Our packaging machines turn a product wheel that hangs between the drive and the deck.
We need a servomotor with planetary gearbox for it, shaft down on its own stand; the amplifier is ours.

1. Volume is 30,000 a year. The complete drive may cost us 260 euros.
2. Power is 750 W at 3,000 rpm, geared 5:1, with a peak of 34 N m at the output.
3. The wheel loads the shaft with 900 N along it and 650 N across it, at the wheel's mounting face. The output bearings must last 20,000 h at 600 rpm.
4. Lost motion at the output is 12 arcminutes at most.
5. The amplifier gives three phases at 220 V, 5.1 A steady and 15.3 A peak. It reads BiSS-C at 5 V. A switch at the wheel gives the home position.
6. Normal duty is rated torque at a mean output speed of 200 rpm, in air of up to 40 °C. Some customers will run the full 750 W without a break.
7. Protection is IP65.
8. The deck takes M8 screws from below at four points, 134 mm apart across and 113 mm front to back. The output axis lies midway across, 40 mm behind the front pair.
9. The wheel is 120 mm across. It has a hollow 28 mm spigot, 5 mm long with a 16 mm bore, and four M6 screws on a 39 mm circle. Leave at least 75 mm between its mounting face and the deck.
10. Without leads, the drive stays within 175 mm wide, 150 mm deep and 470 mm high, and under 11 kg.
11. A motor must be changed without opening the gearbox. Motor face: 70 mm pilot, four M5 on a 90 mm circle, shaft 19 by 35 mm. Gearbox face: 80 mm pilot, four M6 on a 100 mm circle.

# The design

**What 750 W at 5:1 asks of each stage**

At 3,000 rpm, 750 W is 750 / 314 = 2.39 N m. With an assumed gear efficiency of 95%, the output gives 2.39 x 5 x 0.95 = 11.4 N m at 600 rpm. The 34 N m peak needs 34 / 4.75 = 7.16 N m from the motor. The wheel's side load acts well below the gearbox, so it sizes the output bearings more than the torque does.

**Upright, on four posts**

A right-angle gearbox would lower the drive, but the motor would lie sideways. Half a 90 mm gearbox plus 150 mm of motor reaches 195 mm from the axis, where the width allows about 87. In line, the stack is 165 mm of stand, 115 of gearbox and adapter, and 150 of motor: 430 mm.

Side walls would carry the plate too, but they close off the wheel. Four 20 mm posts of chromed C45 leave a radius of 68 mm free, against the wheel's 60. Under 650 N each post takes 163 N. With both ends held it bends by 163 x 150³ / (12 x 210,000 x 7,854) = 0.03 mm. The plate is 15 mm S235, milled and zinc-plated.

**One planetary stage, with the ring as the wall**

Sun 18, planets 27 and ring 72 give 1 + 72/18 = 5. At module 1 the planets orbit at 22.5 mm. At peak torque each sun mesh carries 7.16 / 0.009 / 3 = 265 N over a 16 mm face.

A ring gear inside an aluminium housing would need about 97 mm across: 80 for the ring, then the screws and their walls. It would also be one more piece to pay for. So the ring itself is the outer wall, 90 mm across, of 42CrMo4 with broached teeth, hardened by induction. The price is a wall of only 1.1 mm between the M4 screw holes and the tooth roots, and 0.85 at the sockets. Trial rings must show that it hardens uncracked.

The planet pins could be held at both ends in a cage. Overhung pins save the second plate, and the load allows them: 34 / 0.0225 / 3 = 504 N at 8.5 mm from the carrier gives 44 MPa in a 10 mm pin, where hardened 100Cr6 bears over 500. Carrier and output shaft are one forging.

Ground flanks would be quieter and closer. Each wheel's teeth are 0.025 mm thin, so each mesh has 0.05 mm of play. That lets the carrier move 0.05 mm at 22.5 mm, or 7.6 arcminutes. With 12 allowed and 260 euros to meet, sun and planets stay as hobbed, get a thin hard case, and are run in with their ring.

**Holding a side load 78 mm below the flange**

Two 25 mm deep-groove bearings in the same 34 mm of length would stand 22 mm apart. The lower one would carry 650 x 100 / 22 = 2.95 kN. With a rating near 11.9 kN it lasts (11.9 / 2.95)³ = 66 million turns, about 1,800 h.

Two 32005 taper roller bearings back to back put their load points 27 mm apart in that length. They carry 2.5 and 1.8 kN and also take the 900 N either way. A spacer ground to suit sets the preload.

Where the 22 mm shaft begins to widen, 650 N x 58 mm bends it to 36 MPa. Peak torque adds 16 MPa of shear. At the 23.9 mm circlip groove the bending is 34 MPa; a notch factor of 4 makes 136, where tempered 42CrMo4 bears over 300 in fatigue.

The wheel bolts to a C45 hub on that shaft. An M8 screw clamps the hub's inner web to the shaft's end with 20 kN, which takes grade 10.9. At a friction of 0.12 and a mean radius of 9.25 mm this holds 22 N m, nearly twice the rated torque. Above that the key helps. Alone it would see 3,090 N on 22 x 2.2 mm, or 64 MPa.

**Changing the motor with the gearbox shut**

If the sun sat on the motor shaft, every motor change would open the gears. So the sun is pressed into an input hub that has its own sealed 6006 bearing and stays behind. A slit ring closes this hub on the motor's shaft. A key joint would need aligning blind and would add play.

Even if only the screw's own force pressed on each side of the shaft, the peak would need 7.16 / (0.12 x 0.019) = 3.1 kN. That is 220 MPa in an M5. The key reaches the screw through a hole in the adapter, closed by a rubber plug.

**Aluminium where the load allows it**

Output housing, input housing and adapter hold about 450 cm³. In steel they would add 2.3 kg and bring the drive to 12.6 kg. They are 6061, turned from bar, because their bearing seats, spigots and seal seat must be turned in any case. Casting them is the first saving to examine if the cost comes out high.

**A motor wound from outside**

Winding through a 42 mm bore is slow and fills the slots badly. Here a twelve-tooth star and a yoke are stamped separately from 0.35 mm electrical steel. Wound bobbins slide onto the teeth from outside, and the yoke closes round them. Ten magnets turn inside with a 0.5 mm gap.

The stack is 65 mm long. With warm magnets, 55 mm would need an estimated 5.3 A for rated torque, where the amplifier gives 5.1, and 15.3 A would give 6.8 N m, or 32 at the output. At 65 mm rated torque needs 5.3 x 55 / 65 = 4.5 A, and 15.3 A gives 6.8 x 65 / 55 = 8.0 N m. To spare the gears, the amplifier's peak is set to 15.3 x 7.16 / 8.0 = 13.7 A.

Each coil has 55 turns of 0.56 mm wire. Two pairs in parallel share the phase's 4.5 A, so a wire carries 2.25 A, or 9 A/mm². That is high, and heat is this motor's limit.

Housing, rear shield and encoder cap are A380 die-castings. Tools at an assumed 60,000 euros cost 2 euros a drive in the first year, far less than milling an 80 mm block hollow. The front bearing fixes the rotor. The rear one floats against a wave washer.

The home switch makes a multi-turn encoder needless. A reflective sensor reads a glass disc on the shaft's end, absolute within one turn. Nothing asks for a holding brake, so there is none.

**Leads and sealing**

Power and encoder leads leave at the back through PBT elbows with glands, run down in separate conduits and end in keyed plugs. The earth core has its own screw on bare metal in the rear shield. Lip seals close both shafts, O-rings the rear shield and moulded gaskets the elbows.

**Assembly and service**

The stator is shrunk into its housing. The front bearing then goes in from the flange side, the rotor from the rear, and shield, encoder and cap close the motor. The gearbox is built with its hub on and lowered through the plate: the 60 mm boss and 50 mm hub pass the 62 mm bore. Clamp ring, adapter and motor follow. The motor's screws are tightened first, then the clamp. For service the order reverses, and a slot in the adapter helps to lever the motor off. The driven hub comes off downwards in place.

**Check against the brief**

1. Cost: not costed; parts and work must be priced against the 260 euros. Unground gears, the ring as wall, die-castings and the one-turn encoder serve it.
2. 5:1: met. 750 W and the peak: to be tested, cold and hot. With warm magnets rated torque needs an estimated 4.5 of the amplifier's 5.1 A, and the peak 13.7 of its 15.3 A.
3. Bearing life: estimated at 33,000 h, to be tested.
4. Lost motion: 7.6 arcminutes from tooth thinning; bearing play and tooth errors add to it. They may take 4.4, or 0.029 mm at the planets' orbit, so their tolerances must be added up first. To be tested.
5. Supply: 220 V estimated to be enough, as 750 W and 89 W of heat take 839 / (1.73 x 4.5) = 108 V before the winding's inductance is counted; voltage and currents are tested under point 2. BiSS-C at 5 V: to be tested. The sensor's pad numbering must be confirmed before boards are ordered.
6. Normal duty: winding estimated below the 124 °C of a 55 mm stack, for 155 °C insulation, to be tested. Unbroken 750 W in 40 °C air: estimated at 153 °C, to be tested at full power before release. A 55 mm stack would reach an estimated 159 °C, with 0.82 ohms a phase when hot: 3 x 5.3² x 0.82 = 69 W from the copper, and an assumed 25 W from the iron. The 65 mm stack cuts the copper's heat to about (55 / 65)² x 65 / 55 = 85%, or 59 W, and raises the iron's to 30 W, which gives 40 + 119 x 89 / 94 = 153 °C. That leaves only 2 °C, before the longer housing's added surface is counted. It is too little on an assumed iron loss: the wire must go from class F to H, and the FR4 connection board be checked for the heat. The winding has no sensor, so the amplifier guards it by current, with the steady limit set to 4.5 A: 5.1 A would heat the copper (5.1 / 4.5)² = 1.28 times as much.
7. IP65: to be tested.
8. Deck points: met, M8 at 134 x 113 mm, the axis midway and 40 mm behind the front pair.
9. Wheel: met, with a 28 mm socket, 9 mm deep to the washer, four M6 on 39 mm, and 87 mm below its mounting face.
10. Size: met, 156 x 135 x 430 mm. Mass: to be weighed, 10.3 kg estimated.
11. Motor change and both faces: met, with pilots of 70 and 80 mm, M5 on 90, M6 on 100 and a shaft of 19 x 35 mm.

design.py (build123d, millimetres) builds the pieces and their assembly, and ends with product, the parts list, where each made piece names the folder of its shop programs. Its other words: bodies: what moves as one, the first standing still; joins: how the copies of a body hold; joints: a tree, each at 0 in the pose drawn; couples: gears, screws, belts and cables; cables: drawn only; order: each copy with the way it comes from, and how far; show: about six seconds of the product at work; stands: false if it is held, hung or bolted down; mounted: what a wall, door or bench holds; planet: wheels on a carrier; part_of: the larger machine; in_place: wound, tied or threaded where it sits; carries: the load of its use; yearly: how many are made in a year; spec: the ratings, loads, sizes and flows of such a product; drives: what moves each axis; tools: tool points with their payload. Part 1 of 3:

FILE: design.py
"""750 W servomotor with a 5:1 planetary gearbox, shaft down on the plate of a packaging machine."""

import functools
import math

from build123d import *


# ---- Shop standards
PITCH = {3: 0.5, 4: 0.7, 5: 0.8, 6: 1, 8: 1.25}  # ISO 261 coarse
CLEAR = {3: 3.4, 4: 4.3, 5: 5.5, 6: 6.6, 8: 9}  # ISO 273
HEAD = {3: (5.5, 2.5), 4: (7, 3), 5: (8.5, 4), 6: (10, 5), 8: (13, 6)}  # ISO 4762: head, key
DRILL_POINT = 140
EDGE, LEAD = 0.3, 0.5  # broken edge, lead-in
PLAY, TIGHT, SNUG, SHRUNK, KNURLED = 0.05, 0.02, 0.01, 0.08, 0.2  # off a spigot; onto a pressed shank, a k5 journal, the stator, a knurl
CUP_TIGHT, CONE_TIGHT = 0.05, 0.015  # a taper bearing's cup stays tight in hot aluminium; its cone sits on an m5 journal
TRACK_UNDER = 0.1  # an inner ring passes over a seal's track without touching it
CAST_STOCK = 0.5
FOOT = (Align.CENTER, Align.CENTER, Align.MIN)

# ---- Bought parts
OUT_BEARING, IN_BEARING = (25, 47, 15), (30, 55, 13)  # 32005, 6006: bore, outside, width
CUP_W, CUP_ANGLE, ROLLER_LEAN, ROLLER_APEX = 11.5, 16, 14, -65  # 32005: the cones of raceways and rollers meet at this height
FRONT_BEARING, REAR_BEARING = (20, 47, 14), (15, 35, 11)  # 6204, 6202: greased for life, with seals that don't rub
NEEDLE_CUP, NEEDLE_D, NEEDLES, CUP_WALL = (10, 14, 12), 1.5, 18, 0.5  # HK1012
OUT_SEAL, MOTOR_SEAL, SEAL_OVER = (25, 52, 7), (20, 47, 7), 0.2  # DIN 3760: the rubber case is oversize
# DIN 471 and DIN 472 by size: groove diameter, groove width, thickness, lug, back, plier hole, gap
SHAFT_CLIP = {10: (9.6, 1.1, 1, 3.3, 1.8, 1.5, 2.4), 20: (19, 1.3, 1.2, 4, 2.6, 2, 3.6), 25: (23.9, 1.3, 1.2, 4.4, 3, 2, 4.2), 30: (28.6, 1.6, 1.5, 5, 3.5, 2, 4.2)}
BORE_CLIP = {47: (49.5, 1.85, 1.75, 6.4, 4.4, 2.5, 7.3), 55: (58, 2.15, 2, 6.8, 5, 2.5, 8)}
THRUST_WASHER = (10, 16, 0.5)  # DIN 988
WAVE_WASHER, WAVE_HIGH = (29, 34.6, 0.4), 1.7  # 3.8 high when free, 60 N as fitted
SPRING_WASHER = {3: (3.1, 5.6, 1), 5: (5.1, 9.2, 1.2), 8: (8.1, 12.7, 2)}  # DIN 127, DIN 7980
FLAT_WASHER, TOOTHED_WASHER = {5: (5.3, 9, 1), 8: (8.4, 16, 0.8)}, (3.2, 6, 0.4)  # ISO 7092 and a thin one, DIN 6798
KEY_W, KEY_L, KEY_SEAT, KEY_RISE = 6, 28, 3.5, 2.8  # DIN 6885
DOWEL_D, DOWEL_L, DOWEL_IN, DOWEL_HOLE = 3, 10, 6, 8  # ISO 8734
DOWEL_TIGHT, DOWEL_SLIP = DOWEL_D - TIGHT, 3.2  # the spigots centre each joint; its dowel only clocks it
CORD, CORD_GROOVE, CORD_DEPTH = 1.5, 2, 1.2  # O-rings

# ---- Stand
PLATE_W, PLATE_D, PLATE_T, PLATE_FRONT, PLATE_CORNER = 156, 135, 15, 51, 1
PLATE_RECESS, PLATE_BORE = 4, 62
POST_D, POST_INSET, POST_SCREW = 20, 11, 8
POST_L, POST_THREAD = 150, 16  # 87 is left under the hub, for the machine's wheel, a key and drawing the hub off
POSTS = [(x * (PLATE_W / 2 - POST_INSET), y) for y in (POST_INSET - PLATE_FRONT, PLATE_D - PLATE_FRONT - POST_INSET) for x in (-1, 1)]
HUB_D, HUB_DROP, HUB_SCREW, HUB_SCREW_DOWN, HUB_SINK = 50, 28, 6, 11, 7.5
HUB_L, HUB_SCREW_L, HUB_SOCKET, HUB_PCD, HUB_THREAD = 50, 8, 28, 39, 12  # the machine's wheel is centred on its lower face and bolted to it
HUB_WEB, HUB_EYE, END_WASHER_D, END_WASHER_T = 5, 16, 27, 4  # the end screw clamps the web to the shaft's end with 20 kN
OUTPUT_TURN = 220

# ---- Gearbox outside
BOX_W, BOX_CORNERS, NECK_D = 90, 120, 88
FLANGE_T, NECK_TOP, OUT_H, RING_H, IN_H, ADAPTER_H, CONE_H = 12, 26, 32, 24, 29, 30, 16
FLANGE_PCD, FLANGE_SCREW = 100, 6
OUT_PILOT, PILOT_H = 80, 3
OUT_SHAFT_D = 22
OUT_SHAFT_L = 60
ACCESS_D, ACCESS_X, ACCESS_Z = 13, -14, 9.5
PLUG_L, PLUG_SEAT_D, PLUG_WALL, PLUG_SQUEEZE = 8, 11, 2, 0.5  # on its seat, the plug's rim is flush with the face
PRY_W, PRY_X, PRY_DEPTH, PRY_L = 8, 20, 3.5, 9.5

# ---- Gearbox inside
MODULE, PRESSURE, THIN = 1, 20, 0.025  # each wheel is thin by THIN: under 8 minutes of backlash
SUN_TEETH, PLANET_TEETH, PLANETS = 18, 27, 3
RING_TEETH = SUN_TEETH + 2 * PLANET_TEETH
RATIO = 1 + RING_TEETH / SUN_TEETH
ORBIT = MODULE * (SUN_TEETH + PLANET_TEETH) / 2
PLANET_W, SUN_W, END_PLAY = 16, 17, 0.1
RING_BORE = MODULE * (RING_TEETH - 2)
SPIGOT_D, SPIGOT_H, SOCKET_H, GEAR_ROOM_D = 75, 1.8, 2, 67
TIE_PCD, TIE_SCREW, TIE_L, TIE_GRIP, TIE_THREAD, TIE_BORE, DOWEL_ANGLE = 81, 4, 55, 8, 9.5, 7.4, 70
BOSS_D, BOSS_H, SEAL_STOP_D = 60, 16, 48
# Two taper roller bearings stand back to back on one shoulder, which puts their load points 27 apart.
CARRIER_SEAT = 28
CUP_SHOULDER_D, CUP_SHOULDER_W = 41, 4  # 32005: an abutment of 40 to 42, and room for the cages, which stand out of the cups' backs
UPPER_CUP_Z = CARRIER_SEAT - OUT_BEARING[2]
LOWER_CUP_Z = UPPER_CUP_Z - CUP_SHOULDER_W
SPACER_D, SPACER_T = 31, 1  # the spacer is ground to suit, for 0.02 of preload
SPACER_Z = LOWER_CUP_Z - OUT_BEARING[2] - SPACER_T
OUT_CLIP_Z = SPACER_Z - SHAFT_CLIP[OUT_BEARING[0]][2]
CARRIER_D, CARRIER_T, CARRIER_STEP, CARRIER_DISH = 64, 8, 1, (24, 1.5)
CARRIER_TOP = CARRIER_SEAT + CARRIER_STEP + CARRIER_T
KEY_Z, END_SCREW, END_THREAD = -43, 8, 19
PLANET_Z = CARRIER_TOP + THRUST_WASHER[2]
PIN_D, PIN_L, PIN_TIGHT = NEEDLE_CUP[0], 27.5, 0.04  # the press alone holds each overhung pin in its H7 hole
PIN_GROOVE = CARRIER_T + 2 * THRUST_WASHER[2] + PLANET_W + END_PLAY
IN_ROOM_H, IN_BEARING_Z, IN_SHOULDER_D = 3, 11, 49
IN_BEARING_TOP = IN_BEARING_Z + IN_BEARING[2]
ADAPTER_SPIGOT, ADAPTER_SPIGOT_H, ADAPTER_BORE, ADAPTER_RECESS = 52, 2, 46, 5
ADAPTER_PCD, ADAPTER_SCREW, ADAPTER_SEAT, ADAPTER_CBORE, ADAPTER_THREAD = 64, 5, 15, 9.5, 12
SUN_NECK_D, SUN_SHANK_D, SUN_SHANK_L, SUN_KNURL_L = 15, 12, 15.5, 6
SLEEVE_D, SLEEVE_L, SLEEVE_STEP, SLEEVE_COLLAR, SLEEVE_TAIL = 22, 40, 26, (36, 3), 5
SLEEVE_DEPTH, SLIT_W, SLIT_L = 23, 1, 18
CLAMP_D, CLAMP_H, CLAMP_GAP, CLAMP_X, CLAMP_SEAT, CLAMP_SCREW, CLAMP_CBORE = 42, 14, 2, -15, 6, 5, 9
TRIM_D, TRIM_PCD, TRIM_ANGLES = 5.2, 32, (6, 34)  # two holes balance the slit and the screw's seat

# ---- Motor outside
MOTOR_W, MOTOR_CORNERS, MOTOR_FLANGE_T, FLANGE_BLEND = 80, 105, 8, 3
HOUSING_H, SHIELD_H, CAP_H = 112, 7, 31
LOBE, GROOVE_FLOOR, LOBE_R, GROOVE_R = 26.5, 39.8, 3, 2.5
BODY_DRAFT, COVER_DRAFT, CORE_DRAFT = 0.5, 1, 2
COVER_FROM = 51  # shield and cap start as far in as this height of the housing's draft brings them, 0.04 proud of its top
MOTOR_PCD, MOTOR_HOLE, MOTOR_SCREW, MOTOR_THREAD = 90, 6.6, 5, 12
MOTOR_PILOT, MOTOR_SHAFT_D, MOTOR_SHAFT_L, MOTOR_KEY_L = 70, 19, 35, 25  # the 80 mm servo flange
MOTOR_END_SCREW, MOTOR_END_THREAD = 6, 14
COVER_SCREW, COVER_SCREW_AT, COVER_THREAD = 3, (22.5, 36), 8
FOOT_NOTCH, TOP_NOTCH = (16.6, 32.2, 6), (16.6, 32.4, 5)  # side wall and back wall from the axis, radius between them
NOTCH_H, NOTCH_LEAN, CAP_SEAT, CAP_EDGE = 6, 7, 27, 1
LABEL_W, LABEL_H, LABEL_T, LABEL_R, LABEL_Y, LABEL_Z = 29, 54, 0.2, 1, 2, 75

# ---- Motor inside
STATOR_D, STATOR_BORE, STACK, STACK_Z, SHEET = 76, 42, 65.1, 31.9, 0.35  # 186 whole sheets
SLOTS, POLES, AIR_GAP = 12, 10, 0.5
YOKE_BORE, TOOTH_W, TOOTH_TIP, SHOE_W, SHOE_BACK, BRIDGE, TOOTH_PLAY = 68.4, 6, 34.8, 8, 22.4, 0.4, 0.05
STATOR_TURN = 180 / SLOTS
BOBBIN_IN, BOBBIN_OUT, BOBBIN_WALL, BOBBIN_PLAY, BOBBIN_END = 22.95, 32.55, 0.9, 0.1, 5.5
TUBE_WALL, BOBBIN_FILLET, BOBBIN_END_PLAY, BOBBIN_DRAFT = 1, 0.4, 0.15, 0.5  # the window's round corners clear the tooth's square ones
BOBBIN_INNER_W, BOBBIN_OUTER_W, BOBBIN_POST, BOBBIN_POST_W = (10.8, 11.5), 15.7, 35, 10.6
LINER_T, LINER_PLAY, LINER_ENDS = 0.5, 0.05, (3.1, 5.4)  # its legs lap the flanges: 3.5 of creepage from wire to iron, and two layers between phases
WRAP_W, WRAP_H = 2.4, 1.2  # each end of the wire passes a notch and is wrapped round its pin
COIL_THIN, COIL_THICK, COIL_WIRE = 1.7, 3.75, 0.56  # 55 turns
TAG_D, TAG_W, TAG_L, TAG_IN, TAG_X, TAG_Y = 1, 0.8, 5.5, 3.3, 33.5, 3  # a square pin bites into its round hole; both its ends keep 2.5 from earthed metal
BOARD_T, LINK_BOARD_D, LINK_BOARD_BORE, TAG_HOLE, TAG_POINT = 1.6, 73, 45, 1.5, 0.3
LINK_BOARD_Z = STACK_Z + STACK + BOBBIN_END + 0.5
PHASE_R, PHASE_HOLE, PHASE_ANGLES = 30.3, 1.4, (30, 330, 270)
CORE_SEAT_D, MAGNET_T, MAGNET_ARC, TAPE_T, RIB_W, RIB_H = 22, 3.5, 32, 0.2, 1, 0.8
ROTOR_D = STATOR_BORE - 2 * AIR_GAP
CORE_D = ROTOR_D - 2 * (MAGNET_T + TAPE_T)
BALANCE_D, BALANCE_T, COLLAR_D, REAR_NECK_D, TAIL_D, STUB_D = 40, 3, 26, 19, 12, 8
FRONT_BEARING_Z, REAR_BEARING_Z, STUB_Z, STUB_L, CENTRE_D = 7, 106, 120, 5, 4
FRONT_BOSS_D, FRONT_BOSS_TOP, FRONT_WALL, FRONT_STOP_D, RIBS, RIB_T, RIB_TOP = 55, 25.5, 4.5, 41, 6, 3, 20
PILOT_HOLLOW, SPRUE_WEB = (53, 64, 1), 3.5  # the pilot is cored between two diameters; the web across the bearing's boss is turned away
LOBE_CORE_AT, LOBE_CORE_D, LOBE_CORE_L, BORE_STOCK = (22.2, 35.7), 6, 25.5, 0.3
SHIELD_SPIGOT_H, SHIELD_WEB, SHIELD_RIM, REAR_BOSS_D, SHIELD_HOLE = 4, 3, 4, 41.5, 14
CAP_BORE, CAP_ROOF = 74, 2.5
STUD_R, STUD_D, STUD_TOP, STUD_ANGLES, STUD_THREAD = 26.5, 6.5, 22, (30, 150, 270), 6
EARTH_ANGLE, EARTH_BOSS_TOP, TERMINAL_T = 235, 11.5, 0.75  # across from the window, so that the shield lifts off on the slack of the core
EARTH_SEAT, EARTH_SEAT_D, EARTH_THREAD = 0.5, 8, 7  # spot-faced to bare metal
ENCODER_HUB_D, ENCODER_WEB, ENCODER_CBORE, ENCODER_SCREW, ENCODER_THREAD = 12, 2, 6.5, 3, 7  # one screw clamps the hub to the shaft's shoulder
DISC_D, DISC_BORE, DISC_T, DISC_PLAY, TRACK_R = 26, 11.6, 1, 0.2, 10.7  # the glass code disc is centred by its track before the glue is cured
DISC_SEAT_D, DISC_SEAT_T = 18, 2
ENCODER_BOARD_D, ENCODER_HOLE, SENSOR, SENSOR_GAP = 62, 3.2, (5, 5, 0.9), 1.7  # QFN-32; it reads across 1.25 to 2.25
SOCKET, SOCKET_Y, SOCKET_PINS, SOCKET_PITCH, SOCKET_HOLE = (13.9, 6, 4.8), 8, 6, 2, 0.75  # JST PH

# ---- Leads
OUTLET_H, OUTLET_T, OUTLET_WALL, OUTLET_R, OUTLET_EAR, OUTLET_FOOT, OUTLET_CORNER, OUTLET_FILLET = 22, 2.5, 1.5, 3, 4, 6, 0.5, 0.75
POWER_BOX, ENCODER_BOX = (-5, 20, 20, -5, 9.5), (6, 18, 15.5, 8, 7.2)  # offset, width, depth, the gland's offset and height
POWER_GLAND, ENCODER_GLAND = (12, 15, 21, 7, 6.5), (8, 11, 14, 5, 5)  # thread, across flats, height, length of thread, cable
POWER_NUT, ENCODER_NUT, GLAND_RING, GLAND_PLAY = (12, 15, 2.8), (8, 10, 2.5), 1, 0.2  # thread, across flats, height; the elbow's wall keeps each nut from turning
POWER_PAD, ENCODER_PAD = (39.3, 99.5, 43), (38.6, 18.5, 37)  # out from the axis, height on housing and cap, pitch of the screws
WINDOW_W, WINDOW_H, WINDOW_UP, WINDOW_DEPTH, OUTLET_THREAD = 12, 4.6, 6.2, 5, 4.8
GASKET_W, GASKET_T, GASKET_FITTED, GASKET_WEB, BUSH_L, BUSH_WALL = 30, 2.1, 1.6, 1.2, 2.5, 0.8  # 50 Shore A
CONDUIT_D, CONDUIT_ROOT, CONDUIT_BORE, CONDUIT_PITCH = 13, 11.2, 10, 3.5
CLIP_W, CLIP_T, CLIP_ARM, CLIP_END, CLIP_Z, CLIP_SCREW, CLIP_THREAD = 12, 1.4, 14.5, 20.5, 23, 5, 7
CONDUIT_X, CLIP_BORE = (-13, 4), 12.7  # the clip pinches its conduit
CONDUIT_Y = BOX_W / 2 + CLIP_T + CLIP_BORE / 2
ENCODER_RUN = [(0, 0, 0), (0, 0, -7), (0, 0, -14), (-3, 2, -31), (-8, 7, -48), (-14, 14, -64), (-19, 23, -79), (-24, 33, -92), (-31, 45, -104)]
POWER_RUN = [(0, 0, 0), (0, 0, -7), (0, 0, -14), (-1, 6, -32), (-7, 18, -51), (-11, 26, -66), (-15, 36, -82), (-21, 48, -97), (-29, 60, -107)]
PLUG_D, PLUG_LENGTH = 22, 42
SLACK_R = 27  # the encoder's cores make a turn inside the cap, so that it lifts off before they are unplugged

# ---- Heights in the stack
Z_GEAR = POST_L + PLATE_T
Z_RING = Z_GEAR + OUT_H
Z_INPUT = Z_RING + RING_H
Z_ADAPTER = Z_INPUT + IN_H
Z_MOTOR = Z_ADAPTER + ADAPTER_H
Z_SHIELD = Z_MOTOR + HOUSING_H
Z_CAP = Z_SHIELD + SHIELD_H
Z_SLEEVE = Z_INPUT + IN_BEARING_Z - SLEEVE_TAIL
Z_CLAMP = Z_ADAPTER + ACCESS_Z - CLAMP_H / 2
LAMINATIONS = round(STACK / SHEET)


# ---- Helpers
def slope(degrees):
    return math.tan(math.radians(degrees))


def polar(radius, degrees):
    return radius * math.cos(math.radians(degrees)), radius * math.sin(math.radians(degrees))


def circle_of(diameter, count=4, start=45):
    return [polar(diameter / 2, start + 360 * k / count) for k in range(count)]


def quartered(x, y):
    return [(x, y), (-y, x), (-x, -y), (y, -x)]


def broken(points):
    """A contour of (diameter, z) points; a third number chamfers that corner."""
    out = []
    for k, (d, z, *size) in enumerate(points):
        if not size:
            out.append((d, z))
            continue
        for d2, z2, *_ in (points[k - 1], points[(k + 1) % len(points)]):
            part = size[0] / math.hypot((d2 - d) / 2, z2 - z)
            out.append((d + (d2 - d) * part, z + (z2 - z) * part))
    return out


def section(points):
    """Half the section of a round piece."""
    with BuildSketch(Plane.XZ) as half:
        with BuildLine():
            Polyline(*[(d / 2, z) for d, z in broken(points)], close=True)
        make_face()
    return half.sketch


def band(inner, outer, z, width):
    return section([(inner, z), (outer, z), (outer, z + width), (inner, z + width)])


def tap_drill(size):
    return round(size - PITCH[size] + 0.01, 1)


def drill_depth(size, thread):
    return thread + 3 * PITCH[size]


def point_length(d):
    return d / 2 / slope(DRILL_POINT / 2)


def drilled(d, depth):
    """The room of a blind hole, down from its mouth."""
    with BuildPart() as room:
        revolve(section([(0, 0), (d, 0), (d, -depth), (0, -depth - point_length(d))]), Axis.Z)
    return room.part


def tapped(size, thread):
    """The room of a blind tapped hole, down from its mouth."""
    with BuildPart() as room:
        add(drilled(tap_drill(size), drill_depth(size, thread)))
        Cylinder(size / 2, thread, align=(Align.CENTER, Align.CENTER, Align.MAX))
    return room.part


def on_top(places, z):
    return Locations(*[(x, y, z) for x, y in places])


def from_below(places, z):
    return Locations(*[Location((x, y, z), (180, 0, 0)) for x, y in places])


def from_behind(xs, y, z):
    return Locations(*[Location((x, y, z), (-90, 0, 0)) for x in xs])


def flank(teeth, thickness, radii):
    """Points (radius, degrees from the tooth's middle) of an involute."""
    pitch_r = MODULE * teeth / 2
    base_r = pitch_r * math.cos(math.radians(PRESSURE))

    def involute(r):
        a = math.acos(min(base_r / r, 1))
        return math.tan(a) - a

    return [(r, math.degrees(thickness / 2 / pitch_r + involute(pitch_r) - involute(r))) for r in radii]


def toothed(teeth, root_r, tip_r, thickness):
    """A spur outline with a tooth on +x."""
    start_r = max(root_r, MODULE * teeth / 2 * math.cos(math.radians(PRESSURE)))
    side = flank(teeth, thickness, [start_r, (2 * start_r + tip_r) / 3, tip_r])
    step, foot = 360 / teeth, side[0][1]
    with BuildSketch() as outline:
        with BuildLine():
            for k in range(teeth):
                at = k * step
                for way in (-1, 1):
                    ThreePointArc(*[polar(r, at + way * a) for r, a in side])
                    if start_r > root_r:
                        Line(polar(root_r, at + way * foot), polar(start_r, at + way * foot))
                ThreePointArc(*[polar(tip_r, at + way * side[-1][1]) for way in (-1, 0, 1)])
                ThreePointArc(polar(root_r, at + foot), polar(root_r, at + step / 2), polar(root_r, at + step - foot))
        make_face()
    return outline.sketch


def wheel(teeth):
    return toothed(teeth, MODULE * (teeth / 2 - 1.25), MODULE * (teeth / 2 + 1), math.pi * MODULE / 2 - THIN)


def tip_d(teeth):
    return MODULE * (teeth + 2)


def tooth_ends(teeth, width):
    """What the chamfers take off both ends of a wheel."""
    inner, outer = tip_d(teeth) - 2 * EDGE, tip_d(teeth) + 2 * EDGE
    return [section([(inner, z), (outer, z), (outer, z + way * 2 * EDGE)]) for z, way in ((0, 1), (width, -1))]


# ---- Stand
def make_plate():
    with BuildPart() as plate:
        with BuildSketch() as outline:
            with Locations((0, PLATE_D / 2 - PLATE_FRONT)):
                Rectangle(PLATE_W, PLATE_D)
            chamfer(outline.vertices(), PLATE_CORNER)
        extrude(amount=-PLATE_T)
        chamfer(plate.edges().filter_by(Axis.Z, reverse=True), LEAD)
        revolve(section([(0, 0), (OUT_PILOT + 2 * LEAD, 0), (OUT_PILOT, -LEAD), (OUT_PILOT, -PLATE_RECESS), (PLATE_BORE, -PLATE_RECESS), (PLATE_BORE, -PLATE_T), (0, -PLATE_T)]), Axis.Z, mode=Mode.SUBTRACT)
        with Locations(*circle_of(FLANGE_PCD)):
            Hole(FLANGE_SCREW / 2)
        with Locations(*POSTS):
            Hole(CLEAR[POST_SCREW] / 2)
    return plate.part


POST = [(0, 0), (POST_D, 0, LEAD), (POST_D, POST_L, LEAD), (0, POST_L)]


def make_post():
    with BuildPart() as post:
        revolve(section(POST), Axis.Z)
        with Locations((0, 0, POST_L), Rot(180, 0, 0)):  # the lower thread is for the machine's deck
            add(tapped(POST_SCREW, POST_THREAD), mode=Mode.SUBTRACT)
    return post.part


HUB_SEAT = HUB_DROP - OUT_SHAFT_L
DRIVEN_HUB = [(HUB_SOCKET, -HUB_L, LEAD), (HUB_D, -HUB_L, LEAD), (HUB_D, 0, LEAD), (OUT_SHAFT_D, 0, LEAD), (OUT_SHAFT_D, HUB_SEAT),
              (HUB_EYE, HUB_SEAT), (HUB_EYE, HUB_SEAT - HUB_WEB), (HUB_SOCKET, HUB_SEAT - HUB_WEB)]


def make_driven_hub():
    with BuildPart() as hub:
        revolve(section(DRIVEN_HUB), Axis.Z)
        with BuildSketch():  # DIN 6885 keyway
            Rectangle(OUT_SHAFT_D / 2 + KEY_RISE, KEY_W, align=(Align.MIN, Align.CENTER))
        extrude(amount=-HUB_L, mode=Mode.SUBTRACT)
        with Locations(Location((HUB_D / 2, 0, -HUB_SCREW_DOWN), (0, 90, 0))):
            CounterSinkHole(HUB_SCREW / 2, HUB_SINK / 2, depth=HUB_D / 2, counter_sink_angle=90)
        with from_below(circle_of(HUB_PCD), -HUB_L):
            add(tapped(HUB_SCREW, HUB_THREAD), mode=Mode.SUBTRACT)
    return hub.part


END_BOSS_D, END_BOSS_TOP = HUB_EYE - 1, END_WASHER_T + HUB_WEB - 1  # it stiffens the washer across the web's eye, and stops short of the shaft
END_WASHER = [(CLEAR[END_SCREW], 0), (END_WASHER_D, 0), (END_WASHER_D, END_WASHER_T, LEAD), (END_BOSS_D, END_WASHER_T), (END_BOSS_D, END_BOSS_TOP, LEAD), (CLEAR[END_SCREW], END_BOSS_TOP)]


def make_end_washer():
    with BuildPart() as washer:
        revolve(section(END_WASHER), Axis.Z)
    return washer.part


# ---- Gearbox
DOWEL_AT = polar(TIE_PCD / 2, DOWEL_ANGLE)
SEAL_TOP = OUT_SEAL[2] - BOSS_H
CUP_SEAT_D, CUP_SEAT_Z = OUT_BEARING[1] - CUP_TIGHT, LOWER_CUP_Z - CUP_W - LEAD
OUTPUT_HOUSING = [
    (OUT_SEAL[1], -BOSS_H, LEAD), (BOSS_D, -BOSS_H, LEAD), (BOSS_D, -PILOT_H), (OUT_PILOT - PLAY, -PILOT_H, LEAD), (OUT_PILOT - PLAY, 0),
    (BOX_CORNERS, 0, EDGE), (BOX_CORNERS, FLANGE_T, EDGE), (NECK_D, FLANGE_T), (NECK_D, NECK_TOP), (BOX_W, NECK_TOP + (BOX_W - NECK_D) / 2), (BOX_W, OUT_H, EDGE),
    (SPIGOT_D - PLAY, OUT_H), (SPIGOT_D - PLAY, OUT_H + SPIGOT_H, EDGE), (GEAR_ROOM_D, OUT_H + SPIGOT_H, EDGE), (GEAR_ROOM_D, CARRIER_SEAT),
    (CUP_SEAT_D, CARRIER_SEAT, LEAD), (CUP_SEAT_D, UPPER_CUP_Z), (CUP_SHOULDER_D, UPPER_CUP_Z), (CUP_SHOULDER_D, LOWER_CUP_Z), (CUP_SEAT_D, LOWER_CUP_Z),
    (CUP_SEAT_D, CUP_SEAT_Z), (SEAL_STOP_D, CUP_SEAT_Z - 1), (SEAL_STOP_D, SEAL_TOP), (OUT_SEAL[1], SEAL_TOP)]


def flats(low, high):
    """What lies beyond the four flats of a square flange, and beyond their broken edges."""
    with BuildPart() as square:
        with Locations((0, 0, low)):
            Box(BOX_W, BOX_W, high - low, align=FOOT)
        chamfer(square.edges().filter_by(Axis.Z, reverse=True), EDGE)
    with BuildPart() as beyond:
        with Locations((0, 0, low)):
            Cylinder(BOX_CORNERS, high - low, align=FOOT)
        add(square.part, mode=Mode.SUBTRACT)
    return beyond.part


def make_output_housing():
    with BuildPart() as housing:
        revolve(section(OUTPUT_HOUSING), Axis.Z)
        add(flats(0, FLANGE_T), mode=Mode.SUBTRACT)
        with Locations(*circle_of(FLANGE_PCD)):
            Hole(CLEAR[FLANGE_SCREW] / 2)
        with on_top(circle_of(TIE_PCD), OUT_H):
            add(tapped(TIE_SCREW, TIE_THREAD), mode=Mode.SUBTRACT)
        with on_top([DOWEL_AT], OUT_H):
            add(drilled(DOWEL_TIGHT, DOWEL_HOLE), mode=Mode.SUBTRACT)
    return housing.part


RING_BLANK = [(SPIGOT_D, 0, EDGE), (BOX_W, 0, EDGE), (BOX_W, RING_H, EDGE), (SPIGOT_D, RING_H, EDGE), (SPIGOT_D, RING_H - SOCKET_H),
              (RING_BORE, RING_H - SOCKET_H), (RING_BORE, SOCKET_H), (SPIGOT_D, SOCKET_H)]
RING_ROOT_R, RING_GAP = MODULE * (RING_TEETH / 2 + 1.25), math.pi * MODULE / 2 + THIN


def make_ring_gear():
    with BuildPart() as ring:
        revolve(section(RING_BLANK), Axis.Z)
        extrude(toothed(RING_TEETH, RING_BORE / 2 - 0.1, RING_ROOT_R, RING_GAP), amount=RING_H, dir=(0, 0, 1), mode=Mode.SUBTRACT)
        with Locations(*circle_of(TIE_PCD)):
            Hole(CLEAR[TIE_SCREW] / 2)
        with Locations(DOWEL_AT):
            Hole(DOWEL_SLIP / 2)
    return ring.part


ADAPTER_SOCKET = IN_H - ADAPTER_SPIGOT_H - LEAD
INPUT_HOUSING = [
    (GEAR_ROOM_D, -SPIGOT_H, EDGE), (SPIGOT_D - PLAY, -SPIGOT_H, EDGE), (SPIGOT_D - PLAY, 0), (BOX_W, 0, EDGE), (BOX_W, IN_H, EDGE),
    (ADAPTER_SPIGOT, IN_H, EDGE), (ADAPTER_SPIGOT, ADAPTER_SOCKET), (IN_SHOULDER_D, ADAPTER_SOCKET), (IN_SHOULDER_D, IN_BEARING_TOP),
    (IN_BEARING[1] - SNUG, IN_BEARING_TOP), (IN_BEARING[1] - SNUG, IN_ROOM_H, LEAD), (GEAR_ROOM_D, IN_ROOM_H)]
TIE_SEAT = TIE_L - TIE_GRIP - RING_H


def make_input_housing():
    groove, width = BORE_CLIP[IN_BEARING[1]][:2]
    with BuildPart() as housing:
        revolve(section(INPUT_HOUSING), Axis.Z)
        revolve(band(0, groove, IN_BEARING_Z - width, width), Axis.Z, mode=Mode.SUBTRACT)
        with on_top(circle_of(TIE_PCD), IN_H):
            CounterBoreHole(CLEAR[TIE_SCREW] / 2, TIE_BORE / 2, IN_H - TIE_SEAT)
        with on_top(circle_of(ADAPTER_PCD, start=0), IN_H):
            add(tapped(ADAPTER_SCREW, ADAPTER_THREAD), mode=Mode.SUBTRACT)
        with on_top([DOWEL_AT], IN_H):
            add(drilled(DOWEL_TIGHT, DOWEL_HOLE), mode=Mode.SUBTRACT)
        with from_below([DOWEL_AT], 0):
            add(drilled(DOWEL_TIGHT, DOWEL_HOLE), mode=Mode.SUBTRACT)
    return housing.part


ADAPTER = [
    (ADAPTER_BORE, -ADAPTER_SPIGOT_H, EDGE), (ADAPTER_SPIGOT - PLAY, -ADAPTER_SPIGOT_H, EDGE), (ADAPTER_SPIGOT - PLAY, 0), (BOX_W - 2 * EDGE, 0),
    (BOX_CORNERS, CONE_H), (BOX_CORNERS, ADAPTER_H, EDGE), (MOTOR_PILOT, ADAPTER_H, LEAD), (MOTOR_PILOT, ADAPTER_H - ADAPTER_RECESS), (ADAPTER_BORE, ADAPTER_H - ADAPTER_RECESS, LEAD)]
CLIP_SCREWS_X = (CONDUIT_X[0] - CLIP_ARM, CONDUIT_X[1] + CLIP_ARM)


def make_adapter():
    with BuildPart() as adapter:
        revolve(section(ADAPTER), Axis.Z)
        add(flats(-ADAPTER_SPIGOT_H, ADAPTER_H), mode=Mode.SUBTRACT)
        with on_top(circle_of(ADAPTER_PCD, start=0), ADAPTER_H):
            CounterBoreHole(CLEAR[ADAPTER_SCREW] / 2, ADAPTER_CBORE / 2, ADAPTER_H - ADAPTER_SEAT)
        with on_top(circle_of(MOTOR_PCD), ADAPTER_H):
            add(tapped(MOTOR_SCREW, MOTOR_THREAD), mode=Mode.SUBTRACT)
        with from_below([DOWEL_AT], 0):
            add(drilled(DOWEL_SLIP, DOWEL_HOLE), mode=Mode.SUBTRACT)
        with Locations(Location((ACCESS_X, -BOX_W / 2, ACCESS_Z), (90, 0, 0))):  # the key reaches the clamp screw here
            CounterBoreHole(PLUG_SEAT_D / 2, ACCESS_D / 2, PLUG_L, depth=BOX_W / 2 - CLAMP_SEAT)
        with BuildSketch(Plane.XY.offset(ADAPTER_H)):  # slot to lever the motor off; it ends short of the recess
            with Locations((PRY_X, -BOX_W / 2)):
                SlotOverall(2 * PRY_L, PRY_W, rotation=90)
        extrude(amount=-PRY_DEPTH, mode=Mode.SUBTRACT)
        with from_behind(CLIP_SCREWS_X, BOX_W / 2, CLIP_Z):
            add(tapped(CLIP_SCREW, CLIP_THREAD), mode=Mode.SUBTRACT)
    return adapter.part


def make_access_plug():
    outer, inner = ACCESS_D + PLUG_SQUEEZE, ACCESS_D - 2 * PLUG_WALL
    with BuildPart() as plug:
        revolve(section([(0, PLUG_L - 1), (outer - 2, PLUG_L), (outer, PLUG_L, EDGE), (outer, 0, LEAD), (inner, 0), (inner - 0.4, PLUG_L - PLUG_WALL), (0, PLUG_L - 1 - PLUG_WALL)]), Axis.Z)
    return plug.part


SEAL_NOSE, OUT_TRACK, OUT_JOURNAL = -BOSS_H - 1, OUT_SEAL[0] - TRACK_UNDER, OUT_BEARING[0] + CONE_TIGHT
CARRIER = [
    (0, -OUT_SHAFT_L), (OUT_SHAFT_D - TIGHT, -OUT_SHAFT_L, LEAD), (OUT_SHAFT_D - TIGHT, SEAL_NOSE - 3), (OUT_TRACK, SEAL_NOSE), (OUT_TRACK, SEAL_TOP - 1),
    (OUT_JOURNAL, SEAL_TOP), (OUT_JOURNAL, CARRIER_SEAT), (SPACER_D, CARRIER_SEAT), (SPACER_D, CARRIER_SEAT + CARRIER_STEP),
    (CARRIER_D, CARRIER_SEAT + CARRIER_STEP, LEAD), (CARRIER_D, CARRIER_TOP, LEAD),
    (CARRIER_DISH[0], CARRIER_TOP), (CARRIER_DISH[0], CARRIER_TOP - CARRIER_DISH[1]), (0, CARRIER_TOP - CARRIER_DISH[1])]


def make_carrier_shaft():
    groove, width = SHAFT_CLIP[OUT_BEARING[0]][:2]
    with BuildPart() as carrier:
        revolve(section(CARRIER), Axis.Z)
        revolve(band(groove, CARRIER_D, OUT_CLIP_Z, width), Axis.Z, mode=Mode.SUBTRACT)
        with Locations(*circle_of(2 * ORBIT, PLANETS, 0)):
            Hole(PIN_D / 2)
        with BuildSketch(Plane.YZ.offset(OUT_SHAFT_D / 2 - KEY_SEAT)):  # DIN 6885 keyway
            with Locations((0, KEY_Z)):
                SlotOverall(KEY_L, KEY_W, rotation=90)
        extrude(amount=KEY_W, mode=Mode.SUBTRACT)
        with from_below([(0, 0)], -OUT_SHAFT_L):
            add(tapped(END_SCREW, END_THREAD), mode=Mode.SUBTRACT)
    return carrier.part


SPACER = [(OUT_BEARING[0] + 0.1, 0), (SPACER_D, 0), (SPACER_D, SPACER_T), (OUT_BEARING[0] + 0.1, SPACER_T)]


def make_bearing_spacer():
    with BuildPart() as spacer:
        revolve(section(SPACER), Axis.Z)
    return spacer.part


PLANET_PIN = [(0, 0), (PIN_D + PIN_TIGHT, 0, LEAD), (PIN_D + PIN_TIGHT, CARRIER_T), (PIN_D, CARRIER_T), (PIN_D, PIN_L, EDGE), (0, PIN_L)]


def make_planet_pin():
    groove, width = SHAFT_CLIP[PIN_D][:2]
    with BuildPart() as pin:
        revolve(section(PLANET_PIN), Axis.Z)
        revolve(band(groove, 2 * PIN_D, PIN_GROOVE, width), Axis.Z, mode=Mode.SUBTRACT)
    return pin.part


# Sun and planets are finish-hobbed and given a thin case; there is no gear grinder, so they are run in with the hardened ring as a set
def make_planet():
    with BuildPart() as planet:
        extrude(wheel(PLANET_TEETH), amount=PLANET_W, dir=(0, 0, 1))
        for end in tooth_ends(PLANET_TEETH, PLANET_W):
            revolve(end, Axis.Z, mode=Mode.SUBTRACT)
        with Locations((0, 0, PLANET_W), Rot(180, 0, 0)):
            CounterSinkHole(NEEDLE_CUP[1] / 2, NEEDLE_CUP[1] / 2 + EDGE, counter_sink_angle=90)
    return planet.part


Z_SUN = Z_GEAR + CARRIER_TOP
SUN_SHOULDER = Z_SLEEVE - Z_SUN
SUN_STEM = [(SUN_NECK_D, SUN_W), (SUN_NECK_D, SUN_SHOULDER), (SUN_SHANK_D + KNURLED, SUN_SHOULDER), (SUN_SHANK_D + KNURLED, SUN_SHOULDER + SUN_KNURL_L - 1),
            (SUN_SHANK_D + TIGHT, SUN_SHOULDER + SUN_KNURL_L), (SUN_SHANK_D + TIGHT, SUN_SHOULDER + SUN_SHANK_L, LEAD), (0, SUN_SHOULDER + SUN_SHANK_L)]


def make_sun():
    with BuildPart() as sun:
        extrude(wheel(SUN_TEETH), amount=SUN_W, dir=(0, 0, 1))
        for end in tooth_ends(SUN_TEETH, SUN_W):
            revolve(end, Axis.Z, mode=Mode.SUBTRACT)
        revolve(section([(0, SUN_W), *SUN_STEM]), Axis.Z)  # the ground end centres it, the knurl drives it
    return sun.part


SLEEVE_SEAT = SLEEVE_TAIL + IN_BEARING[2]
INPUT_HUB = [
    (SUN_SHANK_D, 0, LEAD), (IN_BEARING[0] + SNUG, 0, LEAD), (IN_BEARING[0] + SNUG, SLEEVE_SEAT), (SLEEVE_COLLAR[0], SLEEVE_SEAT), (SLEEVE_COLLAR[0], SLEEVE_SEAT + SLEEVE_COLLAR[1], EDGE),
    (SLEEVE_STEP, SLEEVE_SEAT + SLEEVE_COLLAR[1]), (SLEEVE_STEP, Z_CLAMP - Z_SLEEVE), (SLEEVE_D - TIGHT, Z_CLAMP - Z_SLEEVE), (SLEEVE_D - TIGHT, SLEEVE_L, EDGE),
    (MOTOR_SHAFT_D, SLEEVE_L, LEAD), (MOTOR_SHAFT_D, SLEEVE_L - SLEEVE_DEPTH), (SUN_SHANK_D, SLEEVE_L - SLEEVE_DEPTH)]


def make_input_hub():
    groove, width = SHAFT_CLIP[IN_BEARING[0]][:2]
    with BuildPart() as hub:
        revolve(section(INPUT_HUB), Axis.Z)
        revolve(band(groove, CLAMP_D, SLEEVE_TAIL - width, width), Axis.Z, mode=Mode.SUBTRACT)
        with BuildSketch(Plane.XY.offset(SLEEVE_L)):  # two slits let the sleeve close on the motor shaft
            Rectangle(CLAMP_D, SLIT_W)
        extrude(amount=-SLIT_L, mode=Mode.SUBTRACT)
    return hub.part


CLAMP_RING = [(SLEEVE_D, 0, EDGE), (CLAMP_D, 0, LEAD), (CLAMP_D, CLAMP_H, LEAD), (SLEEVE_D, CLAMP_H, EDGE)]
TRIM_HOLES = [polar(TRIM_PCD / 2, a) for a in TRIM_ANGLES]


def make_clamp_ring():
    with BuildPart() as ring:
        revolve(section(CLAMP_RING), Axis.Z)
        Box(CLAMP_D, CLAMP_GAP, CLAMP_H, align=(Align.MAX, Align.CENTER, Align.MIN), mode=Mode.SUBTRACT)
        for start, d, way in ((CLAMP_SEAT, CLAMP_CBORE, 1), (0, CLEAR[CLAMP_SCREW], 1), (0, CLAMP_SCREW, -1)):
            with BuildSketch(Plane.XZ.offset(start)):
                with Locations((CLAMP_X, CLAMP_H / 2)):
                    Circle(d / 2)
            extrude(amount=way * CLAMP_D, mode=Mode.SUBTRACT)
        with Locations((CLAMP_X, -CLAMP_SEAT, CLAMP_H / 2)):  # the head's seat is open to the rim
            Box(CLAMP_D, CLAMP_D, CLAMP_CBORE, align=(Align.MAX, Align.MAX, Align.CENTER), mode=Mode.SUBTRACT)
        with Locations(*TRIM_HOLES):
            Hole(TRIM_D / 2)
    return ring.part


# ---- Motor castings
# Two short screws, across one diagonal, hold the shield while the cap is off; the cap's four long ones pass through it and clamp both.
SHIELD_SCREWS = quartered(-COVER_SCREW_AT[0], -COVER_SCREW_AT[1])[::2]
CAP_SCREWS = quartered(COVER_SCREW_AT[0], -COVER_SCREW_AT[1])
LOBE_CORES = quartered(*LOBE_CORE_AT) + quartered(-LOBE_CORE_AT[0], LOBE_CORE_AT[1])


def outlet_screws(pad):
    return -pad[2] / 2, pad[2] / 2


def swell(z):
    """How far the motor's skin stands out from its mean size, at a height above the flange face."""
    if z < HOUSING_H:
        return (HOUSING_H / 2 - z) * slope(BODY_DRAFT)
    return -COVER_FROM * slope(BODY_DRAFT) - (z - HOUSING_H) * slope(COVER_DRAFT)


def motor_outline(z, grow):
    """The square with a groove down each corner."""
    half, lobe = MOTOR_W / 2 + grow, LOBE + grow
    inner = (GROOVE_FLOOR + grow) * math.sqrt(2) - lobe
    corners = zip(*[quartered(*p) for p in ((half, lobe), (inner, lobe), (lobe, inner), (lobe, half))])
    with BuildSketch(Plane.XY.offset(z)) as outline:
        Polygon(*[p for corner in corners for p in corner], align=None)
        fillet([v for v in outline.vertices() if max(abs(v.X), abs(v.Y)) < half - 1], GROOVE_R - grow)
        fillet([v for v in outline.vertices() if max(abs(v.X), abs(v.Y)) > half - 1], LOBE_R + grow)
    return outline.sketch


def outlet_seat(pad):
    """What is cut for a cable outlet: a flat, a window and two blind threads."""
    y, z, _ = pad
    with BuildPart() as cut:
        with Locations((0, y, z)):
            Box(MOTOR_W, CAP_ROOF, OUTLET_H + 1, align=(Align.CENTER, Align.MIN, Align.CENTER))
        with BuildSketch(Plane.XZ.offset(-y)):
            with Locations((0, z + WINDOW_UP)):
                SlotOverall(WINDOW_W, WINDOW_H)
        extrude(amount=WINDOW_DEPTH)
        with from_behind(outlet_screws(pad), y, z):
            add(tapped(COVER_SCREW, OUTLET_THREAD))
    return cut.part


FRONT_BEARING_TOP = FRONT_BEARING_Z + FRONT_BEARING[2]
FRONT_CLIP_Z = FRONT_BEARING_Z - BORE_CLIP[FRONT_BEARING[1]][2]
MOTOR_SEAL_TOP = MOTOR_SEAL[2] - PILOT_H
# The front bearing goes in and comes out through the seal's bore, with the stator in place.
FRONT_BORES = [
    (MOTOR_SEAL[1] + 2 * LEAD, -PILOT_H), (MOTOR_SEAL[1], LEAD - PILOT_H), (MOTOR_SEAL[1], FRONT_CLIP_Z), (FRONT_BEARING[1] - SNUG, FRONT_BEARING_Z),
    (FRONT_BEARING[1] - SNUG, FRONT_BEARING_TOP), (FRONT_STOP_D, FRONT_BEARING_TOP), (FRONT_STOP_D, STACK_Z)]
STATOR_SEAT = [(STATOR_D, STACK_Z), (STATOR_D, HOUSING_H - LEAD), (STATOR_D + 2 * LEAD, HOUSING_H)]
HOUSING_NOSE = [(MOTOR_PILOT - PLAY - 2 * LEAD, -PILOT_H), (MOTOR_PILOT - PLAY, LEAD - PILOT_H), (MOTOR_PILOT - PLAY, 0)]


@functools.cache
def housing_casting():
    low, top, nose, stock = -CAST_STOCK, HOUSING_H + CAST_STOCK, -PILOT_H - CAST_STOCK, 2 * CAST_STOCK
    with BuildPart() as casting:
        with BuildSketch(Plane.XY.offset(low)) as flange:
            Rectangle(MOTOR_W + 2 * swell(low), MOTOR_W + 2 * swell(low))
            Circle(MOTOR_CORNERS / 2, mode=Mode.INTERSECT)
            fillet(flange.vertices(), FLANGE_BLEND)
        extrude(amount=MOTOR_FLANGE_T - low, taper=BODY_DRAFT)
        extrude(motor_outline(low, swell(low)), amount=top - low, taper=BODY_DRAFT)
        revolve(section([(0, nose), (MOTOR_PILOT + stock, nose), (MOTOR_PILOT + stock + 0.4, low), (0, low)]), Axis.Z)
        mouth, seat = STATOR_D - 2 * BORE_STOCK, FRONT_BEARING[1] - stock
        floor = mouth - 2 * (top - FRONT_WALL) * slope(BODY_DRAFT)
        revolve(section([(0, top), (mouth, top), (floor, FRONT_WALL, 1.5), (FRONT_BOSS_D + 1.5, FRONT_WALL, 1.5), (FRONT_BOSS_D, FRONT_BOSS_TOP), (0, FRONT_BOSS_TOP)]), Axis.Z, mode=Mode.SUBTRACT)
        revolve(section([(0, nose), (seat, nose), (seat - 1, FRONT_BEARING_TOP - CAST_STOCK), (FRONT_STOP_D - stock, FRONT_BEARING_TOP - CAST_STOCK),
                         (FRONT_STOP_D - stock - 0.2, FRONT_BOSS_TOP - SPRUE_WEB), (0, FRONT_BOSS_TOP - SPRUE_WEB)]), Axis.Z, mode=Mode.SUBTRACT)
        revolve(section([(PILOT_HOLLOW[0], nose), (PILOT_HOLLOW[1], nose), (PILOT_HOLLOW[1] - 1, PILOT_HOLLOW[2], 1), (PILOT_HOLLOW[0] + 1, PILOT_HOLLOW[2], 1)]), Axis.Z, mode=Mode.SUBTRACT)
        with BuildSketch(Plane.XY.offset(low)):  # the lobes are cored from the flange
            with Locations(*LOBE_CORES):
                Circle(LOBE_CORE_D / 2)
        extrude(amount=LOBE_CORE_L, taper=COVER_DRAFT, mode=Mode.SUBTRACT)
        with BuildSketch(Plane.XY.offset(FRONT_WALL - 1)):  # ribs tie the bearing boss to the wall
            with PolarLocations((FRONT_BOSS_D + floor) / 4, RIBS):
                Rectangle((floor - FRONT_BOSS_D) / 2 + RIB_T, RIB_T + 1)
        extrude(amount=RIB_TOP - FRONT_WALL + 1, taper=CORE_DRAFT)
    return casting.part


def make_motor_housing():
    groove, width = BORE_CLIP[FRONT_BEARING[1]][:2]
    far = 2 * MOTOR_W
    with BuildPart() as housing:
        add(housing_casting())
        revolve(section([(0, -PILOT_H), *HOUSING_NOSE, (far, 0), (far, HOUSING_H), (0, HOUSING_H)]), Axis.Z, mode=Mode.INTERSECT)
        revolve(section([(0, -PILOT_H), *FRONT_BORES, *STATOR_SEAT, (0, HOUSING_H)]), Axis.Z, mode=Mode.SUBTRACT)
        revolve(band(0, groove, FRONT_CLIP_Z, width), Axis.Z, mode=Mode.SUBTRACT)
        with Locations(*circle_of(MOTOR_PCD)):
            Hole(MOTOR_HOLE / 2)
        with on_top(SHIELD_SCREWS + CAP_SCREWS, HOUSING_H):
            add(tapped(COVER_SCREW, COVER_THREAD), mode=Mode.SUBTRACT)
        add(outlet_seat(POWER_PAD), mode=Mode.SUBTRACT)
    return housing.part


SHIELD_BOSS_Z = REAR_BEARING_Z - HOUSING_H
SHIELD_SEAT = SHIELD_BOSS_Z + REAR_BEARING[2] + WAVE_HIGH
SHIELD_DOME = SHIELD_SEAT + SHIELD_WEB
SHIELD_LOWER = [(STATOR_D - PLAY - 2 * LEAD, -SHIELD_SPIGOT_H), (STATOR_D - PLAY, LEAD - SHIELD_SPIGOT_H), (STATOR_D - PLAY, 0)]
SHIELD_UPPER = [(CAP_BORE - PLAY, SHIELD_H), (CAP_BORE - PLAY, SHIELD_H + SHIELD_SPIGOT_H - LEAD), (CAP_BORE - PLAY - 2 * LEAD, SHIELD_H + SHIELD_SPIGOT_H)]

SHIELD_BORES = [(REAR_BEARING[1] + 2 * LEAD, SHIELD_BOSS_Z), (REAR_BEARING[1] + TIGHT, SHIELD_BOSS_Z + LEAD), (REAR_BEARING[1] + TIGHT, SHIELD_SEAT),  # G7: this bearing floats
                (SHIELD_HOLE, SHIELD_SEAT), (SHIELD_HOLE, SHIELD_DOME)]
SHIELD_GROOVES = [(STATOR_D, -0.75 - CORD_GROOVE), (CAP_BORE, SHIELD_H + 0.75)]  # the bore that each ring seals, its lower flank
STUDS = [polar(STUD_R, a) for a in STUD_ANGLES]
EARTH_AT = polar(STUD_R, EARTH_ANGLE)


@functools.cache
def shield_casting():
    low, top, stock, rim = -CAST_STOCK, SHIELD_H + CAST_STOCK, 2 * CAST_STOCK, 2 * SHIELD_RIM
    foot, crown, web = -SHIELD_SPIGOT_H - CAST_STOCK, top + SHIELD_SPIGOT_H, 2 * SHIELD_WEB
    with BuildPart() as casting:
        extrude(motor_outline(low, swell(HOUSING_H) + CAST_STOCK * slope(COVER_DRAFT)), amount=top - low, taper=COVER_DRAFT)
        revolve(section([(0, foot), (STATOR_D + stock, foot), (STATOR_D + stock + 0.4, low), (CAP_BORE + stock + 0.4, low), (CAP_BORE + stock + 0.4, top), (CAP_BORE + stock, crown), (0, crown)]), Axis.Z)
        revolve(section([(0, foot), (STATOR_D - rim, foot), (STATOR_D - rim - 1, SHIELD_WEB, 1), (0, SHIELD_WEB)]), Axis.Z, mode=Mode.SUBTRACT)
        revolve(section([(0, crown), (CAP_BORE - rim + 1, crown), (CAP_BORE - rim, web, 1), (0, web)]), Axis.Z, mode=Mode.SUBTRACT)
        revolve(section([(0, SHIELD_BOSS_Z), (REAR_BOSS_D - 1, SHIELD_BOSS_Z), (REAR_BOSS_D, SHIELD_WEB), (REAR_BOSS_D, web), (REAR_BOSS_D - 1, SHIELD_DOME, 1), (0, SHIELD_DOME)]), Axis.Z)
        revolve(section([(0, SHIELD_BOSS_Z), (REAR_BEARING[1] - stock, SHIELD_BOSS_Z), (REAR_BEARING[1] - 2 * stock, SHIELD_SEAT - CAST_STOCK), (0, SHIELD_SEAT - CAST_STOCK)]), Axis.Z, mode=Mode.SUBTRACT)
        with on_top(STUDS, web):  # posts for the encoder board
            Cone(STUD_D / 2 + 0.5, STUD_D / 2, STUD_TOP + CAST_STOCK - web, align=FOOT)
        with on_top([EARTH_AT], 0):  # boss for the earth screw
            Cone(STUD_D / 2, STUD_D / 2 + 0.2, SHIELD_WEB, align=FOOT)
        with on_top([EARTH_AT], web):
            Cone(STUD_D / 2 + 0.2, STUD_D / 2, EARTH_BOSS_TOP - web, align=FOOT)
    return casting.part


def make_rear_shield():
    far, crown = 2 * MOTOR_W, SHIELD_H + SHIELD_SPIGOT_H
    with BuildPart() as shield:
        add(shield_casting())
        revolve(section([(0, SHIELD_BOSS_Z), (STATOR_D - 3 * SHIELD_RIM, SHIELD_BOSS_Z), (STATOR_D - 3 * SHIELD_RIM, -SHIELD_SPIGOT_H), *SHIELD_LOWER, (far, 0), (far, SHIELD_H), *SHIELD_UPPER,
                         (CAP_BORE - 3 * SHIELD_RIM, crown), (CAP_BORE - 3 * SHIELD_RIM, STUD_TOP), (0, STUD_TOP)]), Axis.Z, mode=Mode.INTERSECT)
        revolve(section([(0, SHIELD_BOSS_Z), *SHIELD_BORES, (0, SHIELD_DOME)]), Axis.Z, mode=Mode.SUBTRACT)
        for bore, z in SHIELD_GROOVES:
            revolve(band(bore - 2 * CORD_DEPTH, far, z, CORD_GROOVE), Axis.Z, mode=Mode.SUBTRACT)
        with Locations(*SHIELD_SCREWS, *CAP_SCREWS):
            Hole(CLEAR[COVER_SCREW] / 2)
        with on_top(STUDS, STUD_TOP):
            add(tapped(COVER_SCREW, STUD_THREAD), mode=Mode.SUBTRACT)
        with from_below([EARTH_AT], EARTH_SEAT):
            Cylinder(EARTH_SEAT_D / 2, SHIELD_WEB, align=FOOT, mode=Mode.SUBTRACT)
            add(tapped(COVER_SCREW, EARTH_THREAD), mode=Mode.SUBTRACT)
    return shield.part


CAP_SOCKET = SHIELD_SPIGOT_H + LEAD


def lobe_notches(notch, side, z, count):
    """The room for a screw head in one lobe of a corner."""
    x, y, r = notch
    with BuildSketch(Plane.XY.offset(z)) as notches:
        with PolarLocations(0, count):
            with Locations((side * (x + 2 * r), -y - 2 * r)):
                RectangleRounded(4 * r, 4 * r, r)
    return notches.sketch


def shield_screw_rooms():
    with BuildPart() as rooms:
        extrude(lobe_notches(FOOT_NOTCH, -1, -CAST_STOCK, len(SHIELD_SCREWS)), amount=NOTCH_H + CAST_STOCK, taper=NOTCH_LEAN)
    return rooms.part


@functools.cache
def cap_casting():
    low, mouth = -CAST_STOCK, CAP_BORE - 2 * CAST_STOCK
    with BuildPart() as casting:
        extrude(motor_outline(low, swell(HOUSING_H + SHIELD_H + low)), amount=CAP_H - low, taper=COVER_DRAFT)
        extrude(lobe_notches(TOP_NOTCH, 1, CAP_SEAT, len(CAP_SCREWS)), amount=NOTCH_H, taper=-NOTCH_LEAN, mode=Mode.SUBTRACT)  # seats of its own screws
        fillet(casting.edges().group_by(Axis.Z)[-1], CAP_EDGE)
        revolve(section([(0, low), (mouth, low), (mouth - 2 * CAP_H * slope(CORE_DRAFT), CAP_H - CAP_ROOF, 1.5), (0, CAP_H - CAP_ROOF)]), Axis.Z, mode=Mode.SUBTRACT)
        add(shield_screw_rooms(), mode=Mode.SUBTRACT)
    return casting.part


def make_encoder_cap():
    with BuildPart() as cap:
        add(cap_casting())
        split(bisect_by=Plane.XY)
        revolve(section([(0, 0), (CAP_BORE + 2 * LEAD, 0), (CAP_BORE, LEAD), (CAP_BORE, CAP_SOCKET), (0, CAP_SOCKET)]), Axis.Z, mode=Mode.SUBTRACT)
        with Locations(*CAP_SCREWS):
            Hole(CLEAR[COVER_SCREW] / 2)
        add(outlet_seat(ENCODER_PAD), mode=Mode.SUBTRACT)
    return cap.part


def make_label():
    with BuildPart() as label:
        with BuildSketch():
            RectangleRounded(LABEL_W, LABEL_H, LABEL_R)
        extrude(amount=LABEL_T)
    return label.part


# ---- Stator
def make_star_lamination():
    with BuildPart() as star:
        with BuildSketch():
            Circle(STATOR_BORE / 2 + BRIDGE)  # thin bridges hold the teeth together
            with PolarLocations(STATOR_BORE / 2 - 1, SLOTS):
                Rectangle(TOOTH_TIP - STATOR_BORE / 2 + 1, TOOTH_W, align=(Align.MIN, Align.CENTER))
                Rectangle(SHOE_BACK - STATOR_BORE / 2 + 1, SHOE_W, align=(Align.MIN, Align.CENTER))
            Circle(STATOR_BORE / 2, mode=Mode.SUBTRACT)
        extrude(amount=SHEET)
    return star.part


def make_yoke_lamination():
    with BuildPart() as yoke:
        with BuildSketch():
            Circle((STATOR_D + SHRUNK) / 2)  # the housing is shrunk onto it
            Circle(YOKE_BORE / 2, mode=Mode.SUBTRACT)
            with PolarLocations(TOOTH_TIP + TOOTH_PLAY, SLOTS):
                Rectangle(TOOTH_W, TOOTH_W + 2 * TOOTH_PLAY, align=(Align.MAX, Align.CENTER), mode=Mode.SUBTRACT)
        extrude(amount=SHEET)
    return yoke.part


TUBE_W, TUBE_L, TUBE_R = TOOTH_W + 2 * (BOBBIN_PLAY + TUBE_WALL), STACK + 2 * (BOBBIN_END_PLAY + TUBE_WALL), BOBBIN_FILLET + TUBE_WALL
BOBBIN_L = STACK + 2 * BOBBIN_END
POST_TOP = LINK_BOARD_Z - STACK_Z - STACK / 2


def make_bobbin():
    """Along x from the motor's axis, about the middle of the stack."""
    with BuildPart() as bobbin:
        for x, width, length, radius, amount in ((BOBBIN_IN, TUBE_W, TUBE_L, TUBE_R, BOBBIN_OUT - BOBBIN_IN),
                                                 (BOBBIN_OUT, BOBBIN_OUTER_W, BOBBIN_L, 2, -BOBBIN_WALL)):
            with BuildSketch(Plane.YZ.offset(x)):
                RectangleRounded(width, length, radius)
            extrude(amount=amount)
        for x, width in zip((BOBBIN_IN, BOBBIN_IN + BOBBIN_WALL), BOBBIN_INNER_W):  # the inner flange follows the slot's wedge
            with BuildSketch(Plane.YZ.offset(x)):
                RectangleRounded(width, BOBBIN_L, 2)
        loft(ruled=True)
        fillet([edge for face in bobbin.faces().filter_by(Axis.X) for root in face.inner_wires() for edge in root.edges()], BOBBIN_FILLET)
        with Locations((BOBBIN_OUT - BOBBIN_WALL, 0, POST_TOP)):  # the block that holds the two pins and carries the board
            Box(BOBBIN_POST - BOBBIN_OUT + BOBBIN_WALL, BOBBIN_POST_W, BOBBIN_END, align=(Align.MIN, Align.CENTER, Align.MAX))
        with BuildSketch(Plane.YZ.offset(BOBBIN_OUT)):
            RectangleRounded(TUBE_W - 2 * TUBE_WALL, TUBE_L - 2 * TUBE_WALL, BOBBIN_FILLET)
        extrude(amount=BOBBIN_IN - BOBBIN_OUT, taper=-BOBBIN_DRAFT, mode=Mode.SUBTRACT)
        with on_top([(TAG_X, -TAG_Y), (TAG_X, TAG_Y)], POST_TOP):
            add(drilled(TAG_D, TAG_IN), mode=Mode.SUBTRACT)
            Box(BOBBIN_END, WRAP_W, 2 * WRAP_H, mode=Mode.SUBTRACT)
    return bobbin.part


def make_coil():
    """The room that its turns fill"""
    with BuildPart() as coil:
        for x, build in ((BOBBIN_IN + BOBBIN_WALL, COIL_THIN), (BOBBIN_OUT - BOBBIN_WALL, COIL_THICK)):
            with BuildSketch(Plane.YZ.offset(x)):
                RectangleRounded(TUBE_W + 2 * build, TUBE_L + 2 * build, TUBE_R + build)
        loft(ruled=True)
        with BuildSketch(Plane.YZ):
            RectangleRounded(TUBE_W, TUBE_L, TUBE_R)
        extrude(amount=BOBBIN_POST, mode=Mode.SUBTRACT)
        fillet([edge for face in coil.faces().filter_by(Axis.X) for mouth in face.inner_wires() for edge in mouth.edges()], BOBBIN_FILLET)
    return coil.part


LINER_LEGS = (BOBBIN_IN - LINER_T / 2, BOBBIN_OUT + LINER_T / 2)
LINER_FOLDS = [(x, x * slope(STATOR_TURN) - (LINER_PLAY + LINER_T / 2) / math.cos(math.radians(STATOR_TURN))) for x in LINER_LEGS]
